Subject: Quick tool changer for our small delta robot

Hello,

We build packing cells around a small delta robot, and customers now want it to swap its own grippers. We need an air-operated quick tool changer: one plate stays on the robot, and one goes on each gripper. Plan for 800 pairs a year.

Grippers weigh up to 1.2 kg and twist the joint with up to 1 N·m. The pair may be 50 mm across and 19 mm high between mounting faces, and weigh 70 g, all without hoses, leads and fittings. The robot's flange has four M3 threads and two 3 mm dowel holes on one 20 mm circle, the screws 45° from the dowels, round a 14 mm pilot bore. Pilot and dowel holes are 2 and 3 mm deep. Grippers carry the matching spigot, dowels and screws. Grippers wait in forks of 1.5 mm sheet, with 42.5 mm between the blades.

Four air lines with M5 fittings and eight 24 V lines of up to 2 A must cross the joint. Plastic round live contacts must be V-0. Air is dry and filtered, 5.5 bar, never above 6.

At 5.5 bar we want at least 150 N holding the plates together. If the air fails, the gripper must stay on. The robot may stop 0.8 mm short, and the changer must close that gap itself. A gripper must return to within 0.02 mm, measured at the plate's centre. One put in its stand half a turn out must not couple.

Expect 200,000 changes a year per robot, indoors, with one service a year.

We can pay 400 euros a pair. A small precision machine shop will make it. It has 15,000 euros for tooling, and one fitter with hand tools and a bench press.

Regards,
Head of robot cells

The designer's answer:

**What pulls the plates apart**

The gripper's weight is the small load, at 12 N. The air lines are the large one. A face seal round an M5 port touches at about 6.55 mm diameter, so 5.5 bar pushes with 33.7 mm² × 0.55 = 18.5 N per line, or 74 N for four. Eight spring contacts add 5 N. Of the 150 N asked for, about 60 N is left for squeezing rubber and for the robot's acceleration.

**Fitting an actuator into 19 mm**

The obvious layout is a piston on the robot's axis that spreads balls into a central stud. With the cam described below it needs nearly 6 mm of stroke, about 3 mm for a sealed piston head and 1.5 mm for a cover, all behind a ball row that already reaches 6.4 mm from the joint. With a 6.2 mm tool plate that makes 22.9 mm, so it loses.

I lay the piston crosswise. It spreads two 4 mm balls sideways into two hollow posts on the tool plate. The master is then 10.7 mm deep over its boss, and the pair is 16.9 mm high. The piston's axis lies 4.4 mm below the coupling face, so its 9.5 mm bore rises 0.35 mm above that face. A rib 1.3 mm high covers it and enters a pocket in the tool plate. Rib and pocket are off centre, so they fit one way round only.

The robot's dowel holes set the post pitch at 20 mm. A 3 mm dowel pressed through each socket's floor locates the master on the flange with its back end. Its front end stands inside the hollow post and stops the ball from falling out when no tool is on. One bought pin does both jobs.

As a key the rib is too low: half a turn out it stops the tool 1.3 mm short, where the balls can still catch it without locking, and it could then fall. So I add two guard pins, bought 2 mm dowels that stand 5.9 mm out of the master's face, both on the same side of the posts. They find holes in the tool plate the right way round only. Their push falls between the fork's blades, so it doesn't tip the tool.

The stand's fork needs a rim wider than 42.5 mm. I take 45 mm, with slots 2.5 mm wide and floors 42 mm apart. The sheet and the gap that the changer must close need 1.5 + 0.8 = 2.3 mm; a 2 mm slot would let the tool rise only 0.5 mm.

**A cam with two slopes**

Each ball must move 1.34 mm outward. A slope that holds by friction must stay under the friction angle, which is 5.7° for greased steel at 0.1. At 4° throughout, the stroke would be 1.34 / tan 4° = 19 mm, too long for this plate with the piston's own length. A 16° ramp throughout is short but slips back. So each track starts at 16° and ends at 4°, and the plates are tight after 5.8 mm. The bore allows 8 mm; the spare 2.2 mm takes up about 0.13 mm of wear in height.

The force at 5.5 bar:
- Piston: 70.9 mm² × 0.55 = 39 N, less 4 N seal drag, plus 5 N from a spring, gives 40 N.
- Balls: 40 / tan(4° + 5.7°) = 234 N.
- Pull through 82° seats: 234 / (tan(41° + 5.7°) + 0.1) = 201 N.

An 8 mm bore would give 144 N, which is too little.

For air failure I first consider a spring that holds the full 150 N. It needs 30 N at the piston. Release would then have to beat 30 N of spring, 4 N of drag and about 5 N of wedging. That is all of the 39 N that the air gives, and the spring pushes harder on the way back. The self-locking taper needs just a light spring, 5.3 N when locked, to take up whatever vibration loosens. Even with no friction, a 1.2 kg gripper pushes the piston back with only 11.8 × tan 41° × tan 4° = 0.7 N.

Each seat lies 0.2 mm nearer the tool plate than its ball, so the ball bears on the flank toward the post's tip and draws the post in. A 0.75 mm orifice at the unlock port brakes the locking stroke, so that the piston doesn't hammer its taper tight. A 0.6 mm orifice in the end cap brakes the return.

**Hard steel only where the balls run**

Hardened steel bodies would need no inserts, but the tool plate alone is about 5.6 cm³ and would gain over 25 g, which breaks the 70 g limit. Grinding a hardened body also works against 400 euros. So both bodies are 7075-T6, milled from plate and anodised. The end cap is turned from the same alloy, and the spring is coiled from stainless wire. Piston, posts and two short ball sleeves are 440C, turned, hardened and ground. The sleeves are pressed into the master's cross passage and take the balls' side load. Balls, pins, O-rings, screws, retaining ring and contacts are bought.

Milling asks for round inside corners. Both sockets are finished in one set-up, and so are both post holes. The ball passage is drilled from the rim before the cylinder is bored. A 9.8 mm relief there lets the O-rings pass its edges.

For position, each post has a land 5.992 mm in diameter and 1.5 mm long at its root, in a 6 mm socket. Beyond the land it tapers, so it can't jam on the way in. The left socket is 0.1 mm longer along the pitch and takes up pitch error.

**Air and current across the joint**

Each air line is a straight hole with a moulded NBR bushing that stands 0.4 mm proud. The rubber is soft, 40 Shore A, because the 16° ramp must squeeze all four; the taper closes only the last tenth of a millimetre. There are no check valves, so lines must be shut before release.

The contacts sit in four blocks of V-0 polyamide, four contacts to a block. Coupled, the block faces are 0.4 mm apart. A plunger stands 1.5 mm proud and its tip sinks 0.3 mm into the opposite dimple, so it is pressed in 0.8 mm of its 1.2 mm. The blocks are injection moulded and the seals compression moulded, all in moulds without slides, to respect the tooling budget.

**Order at the bench**

The fitter drops each sleeve into its socket and presses it home from the rim. Piston with O-rings, spring, cap and retaining ring follow from one end of the bore. Balls go in from the rim, then the stop pins from the back, left 2.5 mm proud, and the guard pins from the front, left 5.9 mm proud. Seals snap in and the contact blocks are screwed on. On the tool plate, posts go in from the front, key pins and screws from behind. A gauge rod through both posts aims the seats while the screws are tightened.

**Check against the brief**

- Size: met, 45 mm across and 16.9 mm high. The two M3 fittings point outward past the rim.
- Mass: about 56 g estimated, against 70 g; to be weighed.
- Flange, gripper and fork: met. The spigot is 1.5 mm and the pins 2.5 mm long, in holes 2 and 3 mm deep. The fork has 1 mm play in thickness.
- 150 N at 5.5 bar: 201 N with fresh grease. At a friction of 0.15 it falls to about 136 N, a miss, so grease is part of the design. The miss stays open: friction must stay below about 0.13 all year, or the bore must grow to just over 10 mm. To be tested.
- Air failure: met by calculation at rest. Even with no friction at the balls, gripper, live air lines and contacts would push the piston back with 91 × tan 41° × tan 4° = 5.5 N, against 5.3 N of spring and 4 N of seal drag; to be tested under vibration. Without air the master stands locked, so it takes a tool only with unlock air on.
- Twist: 1 N·m puts 50 N across each post, 7 MPa on the 1.2 mm of land below the socket's chamfer. To be tested.
- Gap: the fork's play lets the tool rise 2.5 − 1.5 = 1 mm, against the 0.8 mm asked for. The balls still catch the seats' edges at 1 mm and pull with an estimated 50 N. To be tested.
- Return: to be tested; the fits as drawn leave 0.008 mm of play at the centre. Tolerances and wear may add 0.012 mm; if the aluminium sockets wear more, they need steel bushes. At the rim the drawn play grows to about 0.02 mm.
- Half a turn out: met by calculation. The guard pins stop the tool 5.9 mm short, so the posts go in only 8.3 − 5.9 = 2.4 mm. A ball at full stroke then has its centre 2 mm below the post's tip and 1.3 mm to the side, √(2² + 1.3²) = 2.4 mm away. Its radius is 2 mm, so it can't touch the post. Stand and robot program must still set tools the right way round.
- Air and electrical lines: met in number and rating, with four M5 and eight contacts rated 3 A, in V-0 plastic. The potting compound isn't chosen yet, and must be V-0 too. Leakage and continuity are to be tested.
- 6 bar: the bore's pressurised wall along the rib's foot, 0.69 mm thick, sees 0.6 × 4.75 / 0.69 = 4 MPa, against a fatigue strength of about 160 MPa. Met.
- 200,000 changes between services: to be tested.
- 400 euros and 15,000 euros of tooling: not costed; parts and three moulds must be quoted before release. Aluminium bodies with small steel inserts, bought pins and balls, and moulds without slides serve both.
- One fitter: met as to tools; the pieces are pressed, snapped or screwed together, and the leads are soldered and potted by hand. 800 pairs a year leave him about two hours for each, so a trial pair must be timed.

design.py (build123d, millimetres) builds the pieces and their assembly, and ends with product, the parts list, where each made piece names the folder of its shop programs. Its other words: bodies: what moves as one, the first standing still; joins: how the copies of a body hold; joints: a tree, each at 0 in the pose drawn; after: joints that move first; holds_by: the pair that keeps a setting, or hand, or load; loose: taken away before the rest moves; flexible: thin and springy; stops: copies that meet at the end of a range; followers: pushed along until they touch; springs: their two ends; order: each copy with the way it comes from, and how far; show: about six seconds of the product at work; stands: false if it is held, hung or bolted down; mounted: what a wall, door or bench holds; pushed: stays until it is moved on; part_of: the larger machine; carries: the load of its use; yearly: how many are made in a year; spec: the ratings, loads, sizes and flows of such a product; turn: leaves its place by turning.

FILE: design.py
"""Pneumatic robot tool changer: a master plate with a crosswise cam piston and two balls, and a tool plate with two posts."""
from math import atan, cos, pi, radians, sin, tan

from build123d import *


# Both plates: z = 0 is the coupling face, the metal lies below it, y runs along the rib
BODY_D = 45
BOLT_CIRCLE = 20  # flange of a small delta robot: 4 x M3 and two ISO 8734 dowels 3 on 20, pilot 14
PILOT_D, DOWEL_D = 14, 3
PORT_X, PORT_Y, PORT_D = 10, 15.4, 5  # air pass-throughs, M5 x 0.8
POST_X = 10
FLUTE_D, FLUTE_DEPTH, FLUTE_ANGLES = 3, 0.6, (45, 140, 220, 315)
BAY_X, BAY_R, BAY_FLARE = 14.1, 3.3, 15  # bay of a contact block
GAP_W, GAP_R = 13.2, 2.1  # the bay's opening to the back
SCREW_X, SCREW_Y, SCREW_D = 17.4, 8.7, 2  # block screws, M2

# Master body
MASTER_T, MASTER_LEDGE = 8, 5.5
BOSS_D, BOSS_T, BACK_RIB_W, BOSS_FILLET, SPIGOT_H = 28, 10.7, 9, 3.5, 1.5  # back boss and its spigot
RIB_W, RIB_H, RIB_START, RIB_END, RIB_R = 6.4, 1.3, -13.4, 17, 0.5
BOLT_HOLE_D, BOLT_SINK_D = 3.2, 7.1  # for ISO 10642 M3
SOCKET_D, SOCKET_DEPTH, SOCKET_MOUTH = 6, 8.5, 6.6
SOCKET_SLOT = 0.1  # the left socket is so much longer along x: it takes up the posts' error of pitch
SEAL_SEAT_D, SEAL_SEAT_DEPTH = 7.2, 1.2
THROAT_D, THROAT_DEPTH, UNDERCUT_D, UNDERCUT_W = 6.6, 2.6, 7.4, 0.8  # the undercut holds the seal's foot
AXIS_Z = -4.4  # piston and balls
BORE_D, BORE_END = 9.5, -12.8
RELIEF_D, RELIEF_W, RELIEF_RAMP = 9.8, 5.2, 0.3  # an O-ring passes free of the ball passage's edges on its way in
PASSAGE_D = 4.97  # the ball sleeves are pressed into it
NOTCH_D, LOW_NOTCH_Y, LOW_NOTCH_W = 11, -19, 8
CAP_SEAT_W, CAP_SEAT_R = 10.1, 1.7  # two flats under the ring keep the cap from turning
RING_D, RING_W, RING_T, RING_GAP, RING_GAP_ANGLE, RING_GROOVE_W = 11.4, 0.9, 0.5, 1.5, 20, 0.6
AIR_D = 3  # lock port in the cap and unlock port, M3 x 0.5
UNLOCK_THREAD_L, UNLOCK_DRILL_L = 4, 4.8
UNLOCK_ORIFICE_D = 0.75  # brakes the locking stroke, so that the piston doesn't hammer its taper tight
STOP_PIN_L, STOP_PIN_PROUD, STOP_PIN_HOLE_D = 10, 2.5, 2.98  # a dowel: it keeps the ball in, and its back end locates on the robot's flange
GUARD_X, GUARD_Y, GUARD_D, GUARD_L, GUARD_PROUD, GUARD_HOLE_D = 12, 10, 2, 12, 5.9, 1.98  # two dowels: they stop a tool half a turn out before its posts reach the balls

# End cap and O-ring grooves
CAP_D, CAP_T, CAP_BOSS_D, CAP_BOSS_H = 10.8, 1.5, 5.4, 1.3
CAP_FLATS, CAP_PLUG_D, CAP_PLUG_L, CAP_NOSE_D, CAP_NOSE_L = 10, 9.45, 3.2, 3.6, 2  # the nose centres the spring
AIR_CORE_D, AIR_THREAD_L, AIR_DRILL_L = 2.5, 4.5, 5.4
ORIFICE_D = 0.6  # holds the piston to about 0.6 m/s, so that it doesn't hammer cap and ring
ORING_BORE, ORING_CORD, GROOVE_D, GROOVE_W, GROOVE_LIP, LEAD = 7.5, 1, 7.8, 1.3, 0.5, 0.2

# Balls, and the hardened sleeves that they run in
BALL_D, BALL_IN = 4, 4.95  # unlocked, a ball's centre lies so far from the piston's axis
SLEEVE_D, SLEEVE_BORE, SLEEVE_L, SLEEVE_X = 5, 4.04, 2.1, 4.85
BALL_TRAVEL = POST_X - (DOWEL_D + BALL_D) / 2 - BALL_IN

# Cam piston: z = 0 lies between the balls when it is unlocked
PISTON_D, PISTON_LOW, DISH_D = 9.44, -4.8, 5
TRACK_R, RAMP_ANGLE, TAPER_ANGLE = 3, 16, 4  # a round track for each ball: an entry ramp, then a self-locking taper
KNEE, KNEE_R, LOCKED = 4.3, 4, 5.8  # where they meet, and the stroke at which the plates are tight
STROKE, PISTON_TOP = PISTON_LOW - BORE_END, RIB_END - CAP_PLUG_L
PISTON_GROOVES = (PISTON_LOW + GROOVE_LIP + GROOVE_W / 2, PISTON_TOP - GROOVE_LIP - GROOVE_W / 2)
CAP_GROOVE = -CAP_PLUG_L + GROOVE_LIP + GROOVE_W / 2
RAMP_X = BALL_IN - BALL_D / 2 + TRACK_R
KNEE_X = RAMP_X + KNEE * tan(radians(RAMP_ANGLE))
TAPER = tan(radians(TAPER_ANGLE))
BALL_LOCKED = KNEE_X + (LOCKED - KNEE) * TAPER - (TRACK_R - BALL_D / 2) / cos(radians(TAPER_ANGLE))

# Fail-safe spring: it lies in the piston, and keeps it on the locking taper when the air fails
SPRING_D, SPRING_WIRE, SPRING_COILS, SPRING_FREE, SPRING_BORE_D, SPRING_L = 5.2, 0.6, 13, 23, 5.5, 11.3

# Tool body
TOOL_T, TOOL_LEDGE, PILOT_MOUTH = 6.2, 1.9, 14.8
POCKET_W, POCKET_START, POCKET_END, POCKET_DEPTH, POCKET_R = 9, -20, 14, 3, 2.7  # takes the rib one way round only; a little long, to clear the ring
POCKET_BLEND = 1
TOOL_BOLT_D = 3  # M3 x 0.5
POST_HOLE_D, POST_HOLE_DEPTH, POST_SCREW_HOLE_D = 4.5, 3.7, 2.8
POST_CBORE_D, POST_CBORE_DEPTH = 7, 1.5  # breaks into the pilot bore
KEY_D, KEY_L, KEY_OFFSET, KEY_HOLE_D = 1.5, 4, 2.7, 1.55  # the key pin keeps the seat turned inward; it lies between post and screw head
GUARD_ROOM_D = 2.6  # takes a guard pin freely
STAND_SLOT_W, STAND_SLOT_Y = 2.5, 21  # for the fork of the tool stand: 1.5 sheet, and room for the tool to rise 0.8
CHANNEL_X, CHANNEL_W, CHANNEL_DEPTH = 18.1, 4, 1.7  # in the back: four leads of 1.1 lie snugly in it, from a block to the rim

# Locking post: z = 0 is its shoulder, the seat looks toward -x
POST_L, POST_NOSE_D, POST_NOSE, POST_TIP_D = 8.3, 4.9, 1, 4.4
POST_PLAY, POST_LAND, POST_END_D = 0.008, 1.5, 5.94  # a close land at the root locates it; beyond that it tapers
POST_D = SOCKET_D - POST_PLAY
POST_BORE_D, POST_BORE_DEPTH, CROSS_HOLE_D = 4, 6, 1.5
SHANK_D, SHANK_L, POST_SCREW_D, POST_SCREW_L = 4.48, 3, 2.5, 6
SEAT_ANGLE, SEAT_OFFSET = 82, 0.2  # the seat lies short of the ball, so that the ball draws the post in
SEAT_Z = -AXIS_Z - (SLEEVE_BORE - BALL_D) / 2 - SEAT_OFFSET
SEAT_APEX = BALL_LOCKED - POST_X + (BALL_D / 2 + SEAT_OFFSET * cos(radians(SEAT_ANGLE / 2))) / sin(radians(SEAT_ANGLE / 2))

# Port seal
SEAL_D, SEAL_BORE, SEAL_PROUD = 7.5, 5.6, 0.4  # soft, 40 Shore A, so that the entry ramp can squeeze all four
SEAL_NECK_Z = THROAT_DEPTH - SEAL_SEAT_DEPTH
SEAL_BEAD_Z = THROAT_DEPTH + SEAL_PROUD - (SEAL_D - SEAL_BORE) / 4

# Contact blocks: z = 0 is their face
BLOCK_R, BLOCK_END_R, EAR_T, BLOCK_EDGE, DRAFT = 22.35, 2.9, 3.5, 0.3, 1
TONGUE_W, TONGUE_R = 12.6, 1.8
BLOCK_WALL, BLOCK_FLOOR = 1, 2.5  # hollow for the solder cups, potted once the leads are on
SCREW_HOLE_D, SCREW_HEAD_D, SCREW_L = 2.2, 4.5, 6
MASTER_BLOCK_Z, TOOL_BLOCK_Z = EAR_T - MASTER_LEDGE, EAR_T - TOOL_LEDGE
CONTACT_X, CONTACT_PITCH = 18.3, 3.2
FLANGE_D, FLANGE_T, FLANGE_SEAT_D = 2.4, 0.5, 2.5
CONTACT_D, CONTACT_L, CONTACT_HOLE_D, TAIL_D, TAIL_L = 1.9, 4, 1.84, 1, 1.5
BARB_D, BARB_Z, BARB_TIP_D = 2, -2.6, 1.6  # the barb comes out behind the block's floor
DIMPLE_D, DIMPLE_ANGLE = 1.3, 120
PLUNGER_D, PLUNGER_PROUD, PLUNGER_TRAVEL = 1.1, 1.5, 1.2

SPREAD, SET_BACK, YAW = 45.7, 2.8, 17

BOTH_SIDES = (0, 180)
DOWN = (Align.CENTER, Align.CENTER, Align.MAX)
UP = (Align.CENTER, Align.CENTER, Align.MIN)
PORTS = GridLocations(2 * PORT_X, 2 * PORT_Y, 2, 2)
BOLTS = PolarLocations(BOLT_CIRCLE / 2, 4, start_angle=45)
POSTS = PolarLocations(POST_X, 2)
SCREWS = GridLocations(2 * SCREW_X, 2 * SCREW_Y, 2, 2)
CONTACTS = [Pos(CONTACT_X, 0) * place for place in GridLocations(CONTACT_PITCH, CONTACT_PITCH, 2, 2)]
FLUTES = [Rot(Z=angle) * Pos((BODY_D + FLUTE_D) / 2 - FLUTE_DEPTH, 0) for angle in FLUTE_ANGLES]


def along_bore(y):
    """The plane across the piston's bore at y, looking toward the cap."""
    return Plane((0, y, AXIS_Z), x_dir=(1, 0, 0), z_dir=(0, 1, 0))


def bay_outline():
    """The bay of a contact block, flaring toward the rim."""
    corner_y = SCREW_Y + BAY_R * tan(radians(45 - BAY_FLARE / 2))
    far_x = BODY_D / 2 + BAY_R
    far_y = corner_y + (far_x - BAY_X) * tan(radians(BAY_FLARE))
    with BuildSketch() as bay:
        Polygon((BAY_X, corner_y), (BAY_X, -corner_y), (far_x, -far_y), (far_x, far_y), align=None)
        fillet(bay.vertices().group_by(Axis.X)[0], BAY_R)
    return bay.sketch


def gap_outline():
    """The opening through which a block's tongue reaches the back."""
    with BuildSketch() as gap:
        with Locations((BAY_X, 0)):
            Rectangle(BODY_D / 2 + BAY_R - BAY_X, GAP_W, align=(Align.MIN, Align.CENTER))
        fillet(gap.vertices().group_by(Axis.X)[0], GAP_R)
    return gap.sketch


def boss_outline():
    """The master's mounting boss, and the rib that covers the bore from behind."""
    with BuildSketch() as boss:
        Circle(BOSS_D / 2)
        Rectangle(BACK_RIB_W, RIB_END, align=(Align.CENTER, Align.MIN))
        fillet([v for v in boss.vertices() if 1 < v.Y < BOSS_D / 2], BOSS_FILLET)
    return boss.sketch


def rib_outline():
    with BuildSketch() as rib:
        with Locations((0, RIB_START)):
            Rectangle(RIB_W, RIB_END - RIB_START, align=(Align.CENTER, Align.MIN))
        fillet(rib.vertices().group_by(Axis.Y)[0], RIB_R)
    return rib.sketch


def pocket_outline():
    with BuildSketch() as pocket:
        with Locations((0, POCKET_START)):
            RectangleRounded(POCKET_W, POCKET_END - POCKET_START, POCKET_R, align=(Align.CENTER, Align.MIN))
    return pocket.sketch


def cap_seat_outline():
    """The foot of the cap's notch, with its two flats."""
    with BuildSketch() as seat:
        Circle(NOTCH_D / 2)
        Rectangle(CAP_SEAT_W, BODY_D, mode=Mode.INTERSECT)
        fillet([v for v in seat.vertices() if abs(v.Y) > CAP_SEAT_R], CAP_SEAT_R)
    return seat.sketch


def plate(thickness, ledge):
    """What both bodies share: the fluted disc, the air ports and the bays for two contact blocks."""
    bay, gap = bay_outline(), gap_outline()
    with BuildPart() as disc:
        with BuildSketch():
            Circle(BODY_D / 2)
            with Locations(FLUTES):
                Circle(FLUTE_D / 2, mode=Mode.SUBTRACT)
        extrude(amount=-thickness)
        for outline, depth in ((bay, ledge), (gap, thickness)):
            with BuildSketch():
                with PolarLocations(0, 2):
                    add(outline)
            extrude(amount=-depth, mode=Mode.SUBTRACT)
        with Locations(PORTS.locations):
            Hole(PORT_D / 2)
        with Locations(SCREWS.locations):
            Hole(SCREW_D / 2)
    return disc.part


def make_master_body():
    disc, boss, rib, cap_seat = plate(MASTER_T, MASTER_LEDGE), boss_outline(), rib_outline(), cap_seat_outline()
    flank = [(RELIEF_D / 2, RELIEF_W / 2), (BORE_D / 2, RELIEF_W / 2 + RELIEF_RAMP), (0, RELIEF_W / 2 + RELIEF_RAMP)]
    relief = turned([*[(r, -z) for r, z in flank[::-1]], *flank])
    with BuildPart() as body:
        add(disc)
        with BuildSketch(Plane.XY.offset(-MASTER_T)):
            add(boss)
        extrude(amount=MASTER_T - BOSS_T)
        with Locations((0, 0, -BOSS_T)):
            Cylinder(PILOT_D / 2, SPIGOT_H, align=DOWN)
        with Locations(PORTS.locations):
            CounterBoreHole(THROAT_D / 2, SEAL_SEAT_D / 2, SEAL_SEAT_DEPTH, THROAT_DEPTH)
            with Locations((0, 0, -THROAT_DEPTH)):
                Cylinder(UNDERCUT_D / 2, UNDERCUT_W, align=UP, mode=Mode.SUBTRACT)
        with Locations(BOLTS.locations):
            CounterSinkHole(BOLT_HOLE_D / 2, BOLT_SINK_D / 2, counter_sink_angle=90)
        with Locations(POSTS.locations):
            CounterSinkHole(SOCKET_D / 2, SOCKET_MOUTH / 2, SOCKET_DEPTH, counter_sink_angle=90)
            Hole(STOP_PIN_HOLE_D / 2)
        with Locations((GUARD_X, GUARD_Y), (-GUARD_X, GUARD_Y)):
            Hole(GUARD_HOLE_D / 2)
        with BuildSketch():
            with Locations((-POST_X, 0)):
                SlotCenterToCenter(SOCKET_SLOT, SOCKET_D)
        extrude(amount=-SOCKET_DEPTH, mode=Mode.SUBTRACT)
        with BuildSketch():
            add(rib)
        extrude(amount=RIB_H)
        with Locations(along_bore(RIB_END)):  # cylinder bore, cap seat, notch and ring groove
            Cylinder(BORE_D / 2, RIB_END - BORE_END, align=DOWN, mode=Mode.SUBTRACT)
        with Locations(along_bore(0)):
            add(relief, mode=Mode.SUBTRACT)
        with BuildSketch(along_bore(RIB_END)):
            add(cap_seat)
        extrude(amount=CAP_T, mode=Mode.SUBTRACT)
        with Locations(along_bore(RIB_END + CAP_T)):
            Cylinder(NOTCH_D / 2, BODY_D / 2, align=UP, mode=Mode.SUBTRACT)
            Cylinder(RING_D / 2, RING_GROOVE_W, align=UP, mode=Mode.SUBTRACT)
        with Locations(along_bore(LOW_NOTCH_Y)):  # room for the unlock fitting, its port and the orifice
            Cylinder(NOTCH_D / 2, BODY_D / 2, align=DOWN, mode=Mode.SUBTRACT)
            Box(LOW_NOTCH_W, 2 * MASTER_T, BODY_D / 2, align=DOWN, mode=Mode.SUBTRACT)
            Cylinder(AIR_D / 2, UNLOCK_THREAD_L, align=UP, mode=Mode.SUBTRACT)
            Cylinder(AIR_CORE_D / 2, UNLOCK_DRILL_L, align=UP, mode=Mode.SUBTRACT)
            Cylinder(UNLOCK_ORIFICE_D / 2, BORE_END - LOW_NOTCH_Y, align=UP, mode=Mode.SUBTRACT)
        with Locations((0, 0, AXIS_Z)):  # ball passage
            Cylinder(PASSAGE_D / 2, BODY_D, rotation=(0, 90, 0), mode=Mode.SUBTRACT)
    return body.part


def make_tool_body():
    disc, pocket = plate(TOOL_T, TOOL_LEDGE), pocket_outline()
    with BuildPart() as body:
        add(disc)
        with BuildSketch():
            add(pocket)
        extrude(amount=-POCKET_DEPTH, mode=Mode.SUBTRACT)
        fillet(body.edges(Select.LAST).group_by(Axis.Z)[0], POCKET_BLEND)
        CounterSinkHole(PILOT_D / 2, PILOT_MOUTH / 2, counter_sink_angle=90)
        with Locations(BOLTS.locations):
            Hole(TOOL_BOLT_D / 2)
        with PolarLocations(BOLT_CIRCLE / 2, 2, start_angle=90):
            Hole(DOWEL_D / 2)
        with Locations(Plane.XY.offset(-TOOL_T).rotated((180, 0, 0))):
            with PolarLocations(POST_X, 2):
                CounterBoreHole(POST_SCREW_HOLE_D / 2, POST_CBORE_D / 2, POST_CBORE_DEPTH)
        with Locations(POSTS.locations):
            Cylinder(POST_HOLE_D / 2, POST_HOLE_DEPTH, align=DOWN, mode=Mode.SUBTRACT)
        with PolarLocations(POST_X + KEY_OFFSET, 2):
            Hole(KEY_HOLE_D / 2)
        with Locations((GUARD_X, -GUARD_Y), (-GUARD_X, -GUARD_Y)):  # coupled, the tool's y runs against the master's
            Hole(GUARD_ROOM_D / 2)
        with Locations((0, 0, -TOOL_T / 2)):  # slots for the fork of the stand
            with PolarLocations(STAND_SLOT_Y, 2, start_angle=90):
                Box(BODY_D, BODY_D, STAND_SLOT_W, align=(Align.MIN, Align.CENTER, Align.CENTER), mode=Mode.SUBTRACT)
        with Locations((CHANNEL_X, 0, -TOOL_T), (-CHANNEL_X, 0, -TOOL_T)):
            Box(CHANNEL_W, BODY_D / 2, CHANNEL_DEPTH, align=(Align.CENTER, Align.MAX, Align.MIN), mode=Mode.SUBTRACT)
    return body.part


def turned(profile):
    """A round piece from its (radius, z) corners."""
    with BuildPart() as piece:
        with BuildSketch(Plane.XZ):
            Polygon(*profile, align=None)
        revolve(axis=Axis.Z)
    return piece.part


def oring_groove():
    with BuildPart() as groove:
        Cylinder(BORE_D / 2, GROOVE_W)
        Cylinder(GROOVE_D / 2, GROOVE_W, mode=Mode.SUBTRACT)
    return groove.part


def tube(outside, inside, length):
    with BuildPart() as piece:
        Cylinder(outside / 2, length, align=UP)
        Hole(inside / 2)
    return piece.part


def track_path():
    """The centre line of a ball track's round section."""
    with BuildLine(Plane.XZ) as path:
        FilletPolyline((RAMP_X, 0), (KNEE_X, KNEE), (KNEE_X + (STROKE - KNEE) * TAPER, STROKE), radius=KNEE_R)
    return path.wire()


DISH_DEPTH = DISH_D / 2 / tan(radians(60))


def make_piston():
    """The dish lets the air under its end. The balls never leave their tracks, and so keep it from turning."""
    groove, path = oring_groove(), track_path()
    with BuildPart() as track:
        with BuildSketch(Plane(path @ 0, z_dir=path % 0)):
            Circle(TRACK_R)
        sweep(path=path)
        with Locations(Plane(path @ 0, z_dir=path % 0), Plane(path @ 1, z_dir=path % 1)):
            Sphere(TRACK_R)
    with BuildPart() as piston:
        with Locations((0, 0, PISTON_LOW)):
            Cylinder(PISTON_D / 2, PISTON_TOP - PISTON_LOW, align=UP)
            chamfer(piston.edges().filter_by(GeomType.CIRCLE), LEAD)
            Cone(DISH_D / 2, 0, DISH_DEPTH, align=UP, mode=Mode.SUBTRACT)
        with Locations((0, 0, PISTON_TOP)):
            Cylinder(SPRING_BORE_D / 2, SPRING_L, align=DOWN, mode=Mode.SUBTRACT)
        with Locations([(0, 0, z) for z in PISTON_GROOVES]):
            add(groove, mode=Mode.SUBTRACT)
        with PolarLocations(0, 2):
            add(track.part, mode=Mode.SUBTRACT)
    return piston.part


def make_spring():
    return tube(SPRING_D, SPRING_D - 2 * SPRING_WIRE, SPRING_L)


def make_ball_sleeve():
    blank = tube(SLEEVE_D, SLEEVE_BORE, SLEEVE_L)
    with BuildPart() as sleeve:
        add(blank)
        chamfer(sleeve.edges().group_by(Axis.Z)[0].sort_by(SortBy.RADIUS)[-1], LEAD / 2)
    return sleeve.part


def make_end_cap():
    groove = oring_groove()
    with BuildPart() as cap:
        Cylinder(CAP_PLUG_D / 2, CAP_PLUG_L, align=DOWN)
        chamfer(cap.edges().sort_by(Axis.Z)[0], LEAD)
        Cylinder(CAP_NOSE_D / 2, CAP_PLUG_L + CAP_NOSE_L, align=DOWN)
        with BuildSketch():
            Circle(CAP_D / 2)
            Rectangle(CAP_FLATS, CAP_D, mode=Mode.INTERSECT)
        extrude(amount=CAP_T)
        Cylinder(CAP_BOSS_D / 2, CAP_T + CAP_BOSS_H, align=UP)
        with Locations((0, 0, CAP_T + CAP_BOSS_H)):
            CounterBoreHole(AIR_CORE_D / 2, AIR_D / 2, AIR_THREAD_L, AIR_DRILL_L)
            Hole(ORIFICE_D / 2)
        with Locations((0, 0, CAP_GROOVE)):
            add(groove, mode=Mode.SUBTRACT)
    return cap.part


POST_BODY = [(POST_D / 2, 0), (POST_D / 2, POST_LAND), (POST_END_D / 2, POST_L - POST_NOSE)]
POST_TIP = [(POST_NOSE_D / 2, POST_L - (POST_NOSE_D - POST_TIP_D) / 2), (POST_TIP_D / 2, POST_L)]


def make_post():
    floor = POST_L - POST_BORE_DEPTH
    blank = turned([(POST_SCREW_D / 2, -SHANK_L), (SHANK_D / 2 - LEAD, -SHANK_L), (SHANK_D / 2, LEAD - SHANK_L), (SHANK_D / 2, 0), *POST_BODY, *POST_TIP,
                    (POST_BORE_D / 2, POST_L), (POST_BORE_D / 2, floor), (POST_SCREW_D / 2, floor)])
    with BuildPart() as post:
        add(blank)
        with Locations(Plane.YZ.offset(SEAT_APEX).shift_origin((SEAT_APEX, 0, SEAT_Z))):
            Cone(POST_D * tan(radians(SEAT_ANGLE / 2)), 0, POST_D, align=DOWN, mode=Mode.SUBTRACT)
            Cylinder(CROSS_HOLE_D / 2, 2 * POST_D, mode=Mode.SUBTRACT)
        with Locations((KEY_OFFSET, 0, 0)):
            Cylinder(KEY_HOLE_D / 2, SHANK_L, align=DOWN, mode=Mode.SUBTRACT)
    return post.part


def make_port_seal():
    """A rubber bushing with a round bead, and a foot that the air presses into the seat's undercut; z = 0 is the foot."""
    with BuildPart() as seal:
        with BuildSketch(Plane.XZ):
            with BuildLine():
                Polyline((SEAL_BORE / 2, SEAL_BEAD_Z), (SEAL_BORE / 2, SEAL_NECK_Z + LEAD), (PORT_D / 2, SEAL_NECK_Z), (PORT_D / 2, 0),
                         (UNDERCUT_D / 2 - LEAD, 0), (UNDERCUT_D / 2, LEAD), (UNDERCUT_D / 2, UNDERCUT_W), (THROAT_D / 2, UNDERCUT_W),
                         (THROAT_D / 2, SEAL_NECK_Z), (SEAL_D / 2, SEAL_NECK_Z), (SEAL_D / 2, SEAL_BEAD_Z))
                TangentArc((SEAL_D / 2, SEAL_BEAD_Z), (SEAL_BORE / 2, SEAL_BEAD_Z), tangent=(0, 1))
            make_face()
        revolve(axis=Axis.Z)
    return seal.part


def block_outline():
    with BuildSketch() as ears:
        Circle(BLOCK_R)
        split(bisect_by=Plane.YZ.offset(SCREW_X - BLOCK_END_R))
        fillet(ears.vertices().group_by(Axis.X)[0], BLOCK_END_R)
    return ears.sketch


def tongue_outline():
    ears = block_outline()
    with BuildSketch() as tongue:
        add(ears)
        Rectangle(BODY_D, TONGUE_W, mode=Mode.INTERSECT)
        fillet(tongue.vertices().group_by(Axis.X)[0], TONGUE_R)
    return tongue.sketch


def contact_block(length):
    """Two ears that sit on the ledge, and a hollow tongue between them; the mould parts under the ears."""
    ears, tongue = block_outline(), tongue_outline()
    with BuildPart() as block:
        with BuildSketch(Plane.XY.offset(-EAR_T)):
            add(ears)
        extrude(amount=EAR_T, taper=DRAFT)
        fillet(block.edges().group_by(Axis.Z)[-1], BLOCK_EDGE)
        with BuildSketch(Plane.XY.offset(-EAR_T).rotated((180, 0, 0))):
            add(tongue)
        extrude(amount=length - EAR_T, taper=DRAFT)
        with BuildSketch(Plane.XY.offset(-length)):
            add(tongue)
            offset(amount=-BLOCK_WALL)
        extrude(amount=length - BLOCK_FLOOR, taper=DRAFT, mode=Mode.SUBTRACT)
        with Locations((SCREW_X, SCREW_Y), (SCREW_X, -SCREW_Y)):
            CounterSinkHole(SCREW_HOLE_D / 2, SCREW_HEAD_D / 2, counter_sink_angle=90)
        with Locations(CONTACTS):
            CounterBoreHole(CONTACT_HOLE_D / 2, FLANGE_SEAT_D / 2, FLANGE_T)
    return block.part


def make_master_block():
    return contact_block(MASTER_T + MASTER_BLOCK_Z)


def make_tool_block():
    """A notch in each end of its tongue lets the leads into the body's channel."""
    length = TOOL_T + TOOL_BLOCK_Z
    blank = contact_block(length)
    with BuildPart() as block:
        add(blank)
        with Locations((CHANNEL_X, 0, -length)):
            Box(CHANNEL_W, BODY_D, CHANNEL_DEPTH, align=UP, mode=Mode.SUBTRACT)
    return block.part


# Bought parts
CONTACT_OUTSIDE = [(FLANGE_D / 2, 0), (FLANGE_D / 2, -FLANGE_T), (CONTACT_D / 2, -FLANGE_T), (CONTACT_D / 2, BARB_Z), (BARB_D / 2, BARB_Z),
                   (BARB_TIP_D / 2, -CONTACT_L), (TAIL_D / 2, -CONTACT_L), (TAIL_D / 2, -CONTACT_L - TAIL_L), (0, -CONTACT_L - TAIL_L)]
DIMPLE_DEPTH = DIMPLE_D / 2 / tan(radians(DIMPLE_ANGLE / 2))


def make_fixed_contact():
    return turned([(0, -DIMPLE_DEPTH), (DIMPLE_D / 2, 0), *CONTACT_OUTSIDE])


def make_contact_barrel():
    r, floor = PLUNGER_D / 2 + 0.02, -CONTACT_L + FLANGE_T
    return turned([(0, floor), (r, floor), (r, 0), *CONTACT_OUTSIDE])


def make_contact_plunger():
    with BuildPart() as plunger:
        with Locations((0, 0, PLUNGER_PROUD - PLUNGER_D / 2)):
            Sphere(PLUNGER_D / 2)
            Cylinder(PLUNGER_D / 2, PLUNGER_PROUD - PLUNGER_D / 2 + CONTACT_L - FLANGE_T - PLUNGER_TRAVEL, align=DOWN)
    return plunger.part


def make_retaining_ring():
    with BuildPart() as ring:
        with BuildSketch():
            Circle(RING_D / 2)
            Circle(RING_D / 2 - RING_W, mode=Mode.SUBTRACT)
            Rectangle(RING_D, RING_GAP, rotation=RING_GAP_ANGLE, align=(Align.MIN, Align.CENTER), mode=Mode.SUBTRACT)
        extrude(amount=RING_T)
    return ring.part


def make_oring():
    with BuildPart() as ring:
        Torus((ORING_BORE + ORING_CORD) / 2, ORING_CORD / 2)
    return ring.part


def make_ball():
    with BuildPart() as ball:
        Sphere(BALL_D / 2)
    return ball.part


def make_dowel(d, length):
    with BuildPart() as pin:
        Cylinder(d / 2, length, align=UP)
        chamfer(pin.edges().filter_by(GeomType.CIRCLE), d / 10)
    return pin.part


def socket_screw(profile, top, across_flats, depth):
    blank = turned(profile)
    with BuildPart() as screw:
        add(blank)
        with BuildSketch(Plane.XY.offset(top)):
            RegularPolygon(across_flats / 2, 6, major_radius=False, rotation=30)
        extrude(amount=-depth, mode=Mode.SUBTRACT)
    return screw.part


def make_block_screw():
    r = SCREW_D / 2
    return socket_screw([(0, 0), (SCREW_HEAD_D / 2, 0), (r, r - SCREW_HEAD_D / 2), (r, -SCREW_L), (0, -SCREW_L)], 0, 1.3, 0.8)


def make_post_screw():
    r = POST_SCREW_D / 2
    return socket_screw([(0, 1.4), (1.2, 1.4), (2.35, 0.4), (2.35, 0), (r, 0), (r, -POST_SCREW_L), (0, -POST_SCREW_L)], 1.4, 1.5, 1)


MASTER = Pos(-SPREAD / 2, 0, BODY_D / 2) * Rot(Z=YAW) * Rot(X=90)
TOOL = Pos(SPREAD / 2, SET_BACK, BODY_D / 2) * Rot(Z=-YAW) * Rot(X=90)

if __name__ == "__main__":
    oring, ball, seal, screw = make_oring(), make_ball(), make_port_seal(), make_block_screw()
    sleeve, stop_pin, key_pin = make_ball_sleeve(), make_dowel(DOWEL_D, STOP_PIN_L), make_dowel(KEY_D, KEY_L)
    guard_pin = make_dowel(GUARD_D, GUARD_L)
    master_block, barrel, plunger = make_master_block(), make_contact_barrel(), make_contact_plunger()
    tool_block, contact, post, post_screw = make_tool_block(), make_fixed_contact(), make_post(), make_post_screw()
    master_sides = [MASTER * Rot(Z=angle) for angle in BOTH_SIDES]
    tool_sides = [TOOL * Rot(Z=angle) for angle in BOTH_SIDES]
    assembly = Compound(children=[
        MASTER * make_master_body(),  # Master body-1
        MASTER * along_bore(0).location * make_piston(),  # Piston-1
        *[MASTER * along_bore(y).location * oring for y in (*PISTON_GROOVES, RIB_END + CAP_GROOVE)],  # O-ring
        MASTER * along_bore(PISTON_TOP - SPRING_L).location * make_spring(),  # Spring-1
        MASTER * along_bore(RIB_END).location * make_end_cap(),  # End cap-1
        MASTER * along_bore(RIB_END + CAP_T).location * make_retaining_ring(),  # Retaining ring-1
        *[side * Pos(SLEEVE_X, 0, AXIS_Z) * Rot(Y=90) * sleeve for side in master_sides],  # Ball sleeve
        *[side * Pos(BALL_IN, 0, AXIS_Z) * ball for side in master_sides],  # Ball
        *[side * Pos(POST_X, 0, -BOSS_T - STOP_PIN_PROUD) * stop_pin for side in master_sides],  # Stop pin
        *[MASTER * Pos(x, GUARD_Y, GUARD_PROUD - GUARD_L) * guard_pin for x in (GUARD_X, -GUARD_X)],  # Guard pin
        *[MASTER * place * Pos(Z=-THROAT_DEPTH) * seal for place in PORTS],  # Port seal
        *[side * Pos(Z=MASTER_BLOCK_Z) * master_block for side in master_sides],  # Master block
        *[side * place * Pos(Z=MASTER_BLOCK_Z) * barrel for side in master_sides for place in CONTACTS],  # Contact barrel
        *[side * place * Pos(Z=MASTER_BLOCK_Z) * plunger for side in master_sides for place in CONTACTS],  # Contact plunger
        *[MASTER * place * Pos(Z=MASTER_BLOCK_Z) * screw for place in SCREWS],  # Block screw
        TOOL * make_tool_body(),  # Tool body-1
        *[side * Pos(POST_X + KEY_OFFSET, 0, -KEY_L) * key_pin for side in tool_sides],  # Key pin
        *[side * Pos(POST_X, 0, 0) * post for side in tool_sides],  # Post
        *[side * Pos(POST_X, 0, POST_CBORE_DEPTH - TOOL_T) * Rot(X=180) * post_screw for side in tool_sides],  # Post screw
        *[side * Pos(Z=TOOL_BLOCK_Z) * tool_block for side in tool_sides],  # Tool block
        *[side * place * Pos(Z=TOOL_BLOCK_Z) * contact for side in tool_sides for place in CONTACTS],  # Fixed contact
        *[TOOL * place * Pos(Z=TOOL_BLOCK_Z) * screw for place in SCREWS],  # Block screw
    ])


def point(frame, x, y, z):
    return list((frame * Pos(x, y, z)).position)


def way(frame, x, y, z):
    return list((frame * Pos(x, y, z)).position - frame.position)


def copies(name, last, first=1):
    return [f"{name}-{n}" for n in range(first, last + 1)]


def way_in(put, side, travel):
    return {"put": put, "from": side, "travel": travel}


ORANGE, BLACK = "#e39b2d anodised aluminium", "#38383a plastic"
SPRING_CONTACT = {"bought": "spring-loaded contact 1.9 x 7, press-in with barb, 3 A, 0.6 N, solder cup", "material": "brass C360", "finish": "gold"}
FRONT, BACK, TOP, BOTTOM = way(MASTER, 0, 0, 1), way(MASTER, 0, 0, -1), way(MASTER, 0, 1, 0), way(MASTER, 0, -1, 0)
RIGHT, LEFT = way(MASTER, 1, 0, 0), way(MASTER, -1, 0, 0)
TOOL_FRONT, TOOL_BACK = way(TOOL, 0, 0, 1), way(TOOL, 0, 0, -1)
APPROACH = SPREAD / sin(radians(YAW))
LOCK_FORCE, LOCK_BAR, MOST_BAR, PAYLOAD, TWIST = 173, 5.5, 6.9, 13.3, 1150  # N, bar, bar, N, N mm
FRICTION, SEAL_DRAG = 0.1, 4  # steel under MoS2 grease, on tracks, balls, sleeves and posts; N, both O-rings of the piston
BALL_FORCE = LOCK_FORCE / 2 * (tan(radians(SEAT_ANGLE / 2) + atan(FRICTION)) + FRICTION)
PLUNGERS = [(MASTER * Rot(Z=angle) * place * Pos(Z=MASTER_BLOCK_Z)).position for angle in BOTH_SIDES for place in CONTACTS]

product = {
    "name": "Pneumatic robot tool changer, 45 mm",
    "yearly": 800,
    "part_of": "delta robot",
    "stands": False,
    "mounted": ["Master body-1", "Tool body-1"],  # the master is bolted to the robot; the tool plate only rests in its stand
    "pieces": {
        "Master body": {"folder": "master_body", "material": "aluminium 7075-T6", "finish": ORANGE},
        "Tool body": {"folder": "tool_body", "material": "aluminium 7075-T6", "finish": ORANGE},
        "End cap": {"folder": "end_cap", "material": "aluminium 7075-T6", "finish": ORANGE},
        "Piston": {"folder": "piston", "material": "stainless steel 440C", "finish": "stainless steel"},
        "Spring": {"folder": "spring", "material": "stainless steel 304", "finish": "stainless steel"},
        "Ball sleeve": {"folder": "ball_sleeve", "material": "stainless steel 440C", "finish": "stainless steel"},
        "Post": {"folder": "post", "material": "stainless steel 440C", "finish": "polished stainless steel"},
        "Port seal": {"folder": "port_seal", "material": "rubber NBR", "finish": "#d3d6da rubber"},
        "Master block": {"folder": "master_block", "material": "PA6 V0", "finish": BLACK},
        "Tool block": {"folder": "tool_block", "material": "PA6 V0", "finish": BLACK},
        "Fixed contact": {"bought": "concave target contact 1.9 x 5.5, press-in with barb, 3 A, solder cup", "material": "brass C360", "finish": "gold", "grams": 0.1},
        "Contact barrel": {**SPRING_CONTACT, "grams": 0.09},
        "Contact plunger": {**SPRING_CONTACT, "grams": 0.03},
        "Ball": {"bought": "BALL 4", "material": "stainless steel 440C"},
        "O-ring": {"bought": "ORING 7.5x1", "material": "rubber NBR"},
        "Retaining ring": {"bought": "bore retaining ring 11 x 0.5 without lugs, groove 11.4", "material": "spring steel", "finish": "blackened steel",
                           "grams": 0.11, "flexible": True},
        "Stop pin": {"bought": "hardened dowel pin 3 m6 x 10, steel, ISO 8734", "material": "hardened steel, 60 HRC", "finish": "ground steel", "grams": 0.55},
        "Guard pin": {"bought": "hardened dowel pin 2 m6 x 12, steel, ISO 8734", "material": "hardened steel, 60 HRC", "finish": "ground steel", "grams": 0.3},
        "Key pin": {"bought": "ISO2338 1.5x4", "finish": "stainless steel"},
        "Block screw": {"bought": "ISO10642 M2x6", "finish": "blackened steel"},  # with thread locker
        "Post screw": {"bought": "ISO7380 M2.5x6", "finish": "stainless steel"},  # with thread locker
    },
    "bodies": {
        "master": ["Master body-1"],
        "tool": ["Tool body-1", *copies("Key pin", 2), *copies("Post", 2), *copies("Post screw", 2), *copies("Tool block", 2),
                 *copies("Fixed contact", 8), *copies("Block screw", 8, first=5)],
        "piston": ["Piston-1", *copies("O-ring", 2)],
        "right ball": ["Ball-1"],
        "left ball": ["Ball-2"],
        **{f"plunger {n}": [f"Contact plunger-{n}"] for n in range(1, 9)},
    },
    "joins": [
        *[[copy, "Master body-1", "press"] for copy in copies("Ball sleeve", 2) + copies("Stop pin", 2) + copies("Guard pin", 2)],
        *[[copy, "Master body-1", "snap"] for copy in ["Retaining ring-1", *copies("Port seal", 4)]],
        *[[f"Contact barrel-{n}", f"Master block-{(n + 3) // 4}", "press"] for n in range(1, 9)],
        *[[f"Fixed contact-{n}", f"Tool block-{(n + 3) // 4}", "press"] for n in range(1, 9)],
    ],
    "joints": [
        {"name": "couple", "type": "turn-slide", "on": "master", "moves": "tool", "axis": BACK, "about": [1, 0, 0], "loose": True,
         "at": [SPREAD / 2, (point(MASTER, 0, 0, APPROACH)[1] + SET_BACK) / 2, BODY_D / 2], "range": {"turn": [0, 180], "slide": [0, APPROACH]}},
        {"name": "lock", "type": "slide", "on": "master", "moves": "piston", "at": point(MASTER, 0, 0, AXIS_Z), "axis": BOTTOM, "range": [0, STROKE],
         "after": {"couple.slide": 0},  # it makes its whole stroke only without a tool: with one it stalls at LOCKED
         "holds_by": "load"},  # air moves it both ways, and holds it unlocked as drawn; without air the spring locks it
        *[{"name": name, "type": "slide", "on": "master", "moves": name, "at": point(MASTER, x, 0, AXIS_Z), "axis": axis, "range": [0, BALL_TRAVEL]}
          for name, x, axis in (("right ball", BALL_IN, RIGHT), ("left ball", -BALL_IN, LEFT))],
        *[{"name": f"plunger {n}", "type": "slide", "on": "master", "moves": f"plunger {n}", "at": list(at), "axis": BACK, "range": [0, PLUNGER_TRAVEL]}
          for n, at in enumerate(PLUNGERS, 1)],
    ],
    "stops": [
        {"joint": "lock", "at": 0, "between": ["Piston-1", "End cap-1"]},
        {"joint": "lock", "at": STROKE, "between": ["Piston-1", "Master body-1"]},
        {"joint": "right ball", "at": BALL_TRAVEL, "between": ["Ball-1", "Stop pin-1"]},
        {"joint": "left ball", "at": BALL_TRAVEL, "between": ["Ball-2", "Stop pin-2"]},
    ],
    "springs": [{"copy": "Spring-1", "from": ["master", point(MASTER, 0, PISTON_TOP, AXIS_Z)], "to": ["piston", point(MASTER, 0, PISTON_TOP - SPRING_L, AXIS_Z)]}],
    "followers": [
        {"joint": "right ball", "between": ["Ball-1", "Piston-1", "Post-1"], "pushed": True},
        {"joint": "left ball", "between": ["Ball-2", "Piston-1", "Post-2"], "pushed": True},
        *[{"joint": f"plunger {n}", "between": [f"Contact plunger-{n}", f"Fixed contact-{mate}"], "toward": -1} for n, mate in enumerate((2, 1, 4, 3, 6, 5, 8, 7), 1)],
    ],
    "order": [
        {"put": ["Master body-1"]},
        *[{"put": [f"Ball sleeve-{n}"], "path": [way(MASTER, side * (POST_X - SLEEVE_X - SLEEVE_L / 2), 0, 0), way(MASTER, 0, 0, 12)]}
          for n, side in ((1, 1), (2, -1))],  # dropped into the socket, and pressed home from the rim by a drift with a collar
        {"group": "piston", "steps": [{"put": ["Piston-1"]}, way_in(["O-ring-1"], BOTTOM, 5), way_in(["O-ring-2"], TOP, 5)]},
        way_in(["@piston"], TOP, 30),
        way_in(["Spring-1"], TOP, 22),
        {"group": "cap", "steps": [{"put": ["End cap-1"]}, way_in(["O-ring-3"], BOTTOM, 5)]},
        way_in(["@cap"], TOP, 12),
        way_in(["Retaining ring-1"], TOP, 8),
        way_in(["Ball-1"], RIGHT, 22),
        way_in(["Ball-2"], LEFT, 22),
        way_in(copies("Stop pin", 2), BACK, 12),  # pressed with a collar that leaves them proud
        way_in(copies("Guard pin", 2), FRONT, 12),  # likewise
        way_in(copies("Port seal", 4), FRONT, 6),
        *[step for n in (1, 2) for step in (
            {"group": f"master module {n}", "steps": [{"put": [f"Master block-{n}"]},
                                                      *[way_in([f"Contact barrel-{k}", f"Contact plunger-{k}"], FRONT, 10) for k in range(4 * n - 3, 4 * n + 1)]]},
            way_in([f"@master module {n}"], FRONT, 12))],
        way_in(copies("Block screw", 4), FRONT, 12),
        {"group": "tool plate", "steps": [
            {"put": ["Tool body-1"]},
            way_in(copies("Post", 2), TOOL_FRONT, 8),
            way_in(copies("Key pin", 2), TOOL_BACK, 8),
            way_in(copies("Post screw", 2), TOOL_BACK, 12),  # tightened while a gauge rod through both cross holes aims the seats
            *[step for n in (1, 2) for step in (
                {"group": f"tool module {n}", "steps": [{"put": [f"Tool block-{n}"]}, way_in(copies("Fixed contact", 4 * n, first=4 * n - 3), TOOL_FRONT, 10)]},
                way_in([f"@tool module {n}"], TOOL_FRONT, 12))],
            way_in(copies("Block screw", 8, first=5), TOOL_FRONT, 12)]},
        way_in(["@tool plate"], [1, 0, 0], 20),
    ],
    "show": [
        {"move": {"couple.turn": 180}, "seconds": 1},
        {"move": {"couple.slide": APPROACH - 2 * POST_L}, "seconds": 0.7},
        {"move": {"couple.slide": APPROACH}, "seconds": 1},
        {"move": {"lock": LOCKED}, "seconds": 0.7},
        {"move": {"lock": 0}, "seconds": 0.7},
        {"move": {"couple.slide": APPROACH - BALL_D / 2}, "seconds": 0.5},
        {"move": {"couple.slide": APPROACH - 2 * POST_L}, "seconds": 0.8},
        {"move": {"couple.slide": 0}, "seconds": 0.6},
        {"move": {"couple.turn": 0}, "seconds": 0.8},
    ],
    "carries": [{"on": copies("Ball sleeve", 2), "newtons": PAYLOAD, "way": FRONT}],  # the tool hangs by posts and balls in the sleeves
    "spec": {
        "size": [None, None, BODY_D],
        "grams": 93.8,  # the most for the pair with its fittings, mounting screws and leads; as drawn, without them, it weighs about 56
        "mates": [["Master body-1", "PCD 20"], ["Tool body-1", "PCD 20"], ["Master body-1", "M5"], ["Tool body-1", "M5"],
                  ["Master body-1", "M3"], ["End cap-1", "M3"], ["Tool body-1", "M3"]],
        "work": [{"drive": "lock", "by": "fluid", "out": "right ball", "travel": BALL_LOCKED - BALL_IN, "newtons": 2 * BALL_FORCE,  # both balls
                  "rated": LOCK_BAR / 10 * pi * BORE_D ** 2 / 4 - SEAL_DRAG}],
        "loads": [{"in": "Master body-1", "bar": MOST_BAR},
                  *[{"on": f"Ball sleeve-{n}", "newtons": LOCK_FORCE / 2, "way": FRONT, "at": point(MASTER, x, 0, AXIS_Z + BALL_D / 2)}
                    for n, x in ((1, BALL_LOCKED), (2, -BALL_LOCKED))],
                  *[{"on": f"Post-{n}", "newtons": newtons, "way": along, "at": point(TOOL, x, 0, SEAT_Z)} for n, x in ((1, POST_X), (2, -POST_X))
                    for newtons, along in ((LOCK_FORCE / 2, TOOL_FRONT), (TWIST / (2 * POST_X), way(TOOL, 0, x / POST_X, 0)))]],
        "flows": [{"of": "air", "bar": MOST_BAR, "bore": 4, "in": point(frame, PORT_X, PORT_Y, 0.5 - thickness), "out": point(frame, PORT_X, PORT_Y, -0.5)}
                  for frame, thickness in ((MASTER, MASTER_T), (TOOL, TOOL_T))],
    },
}
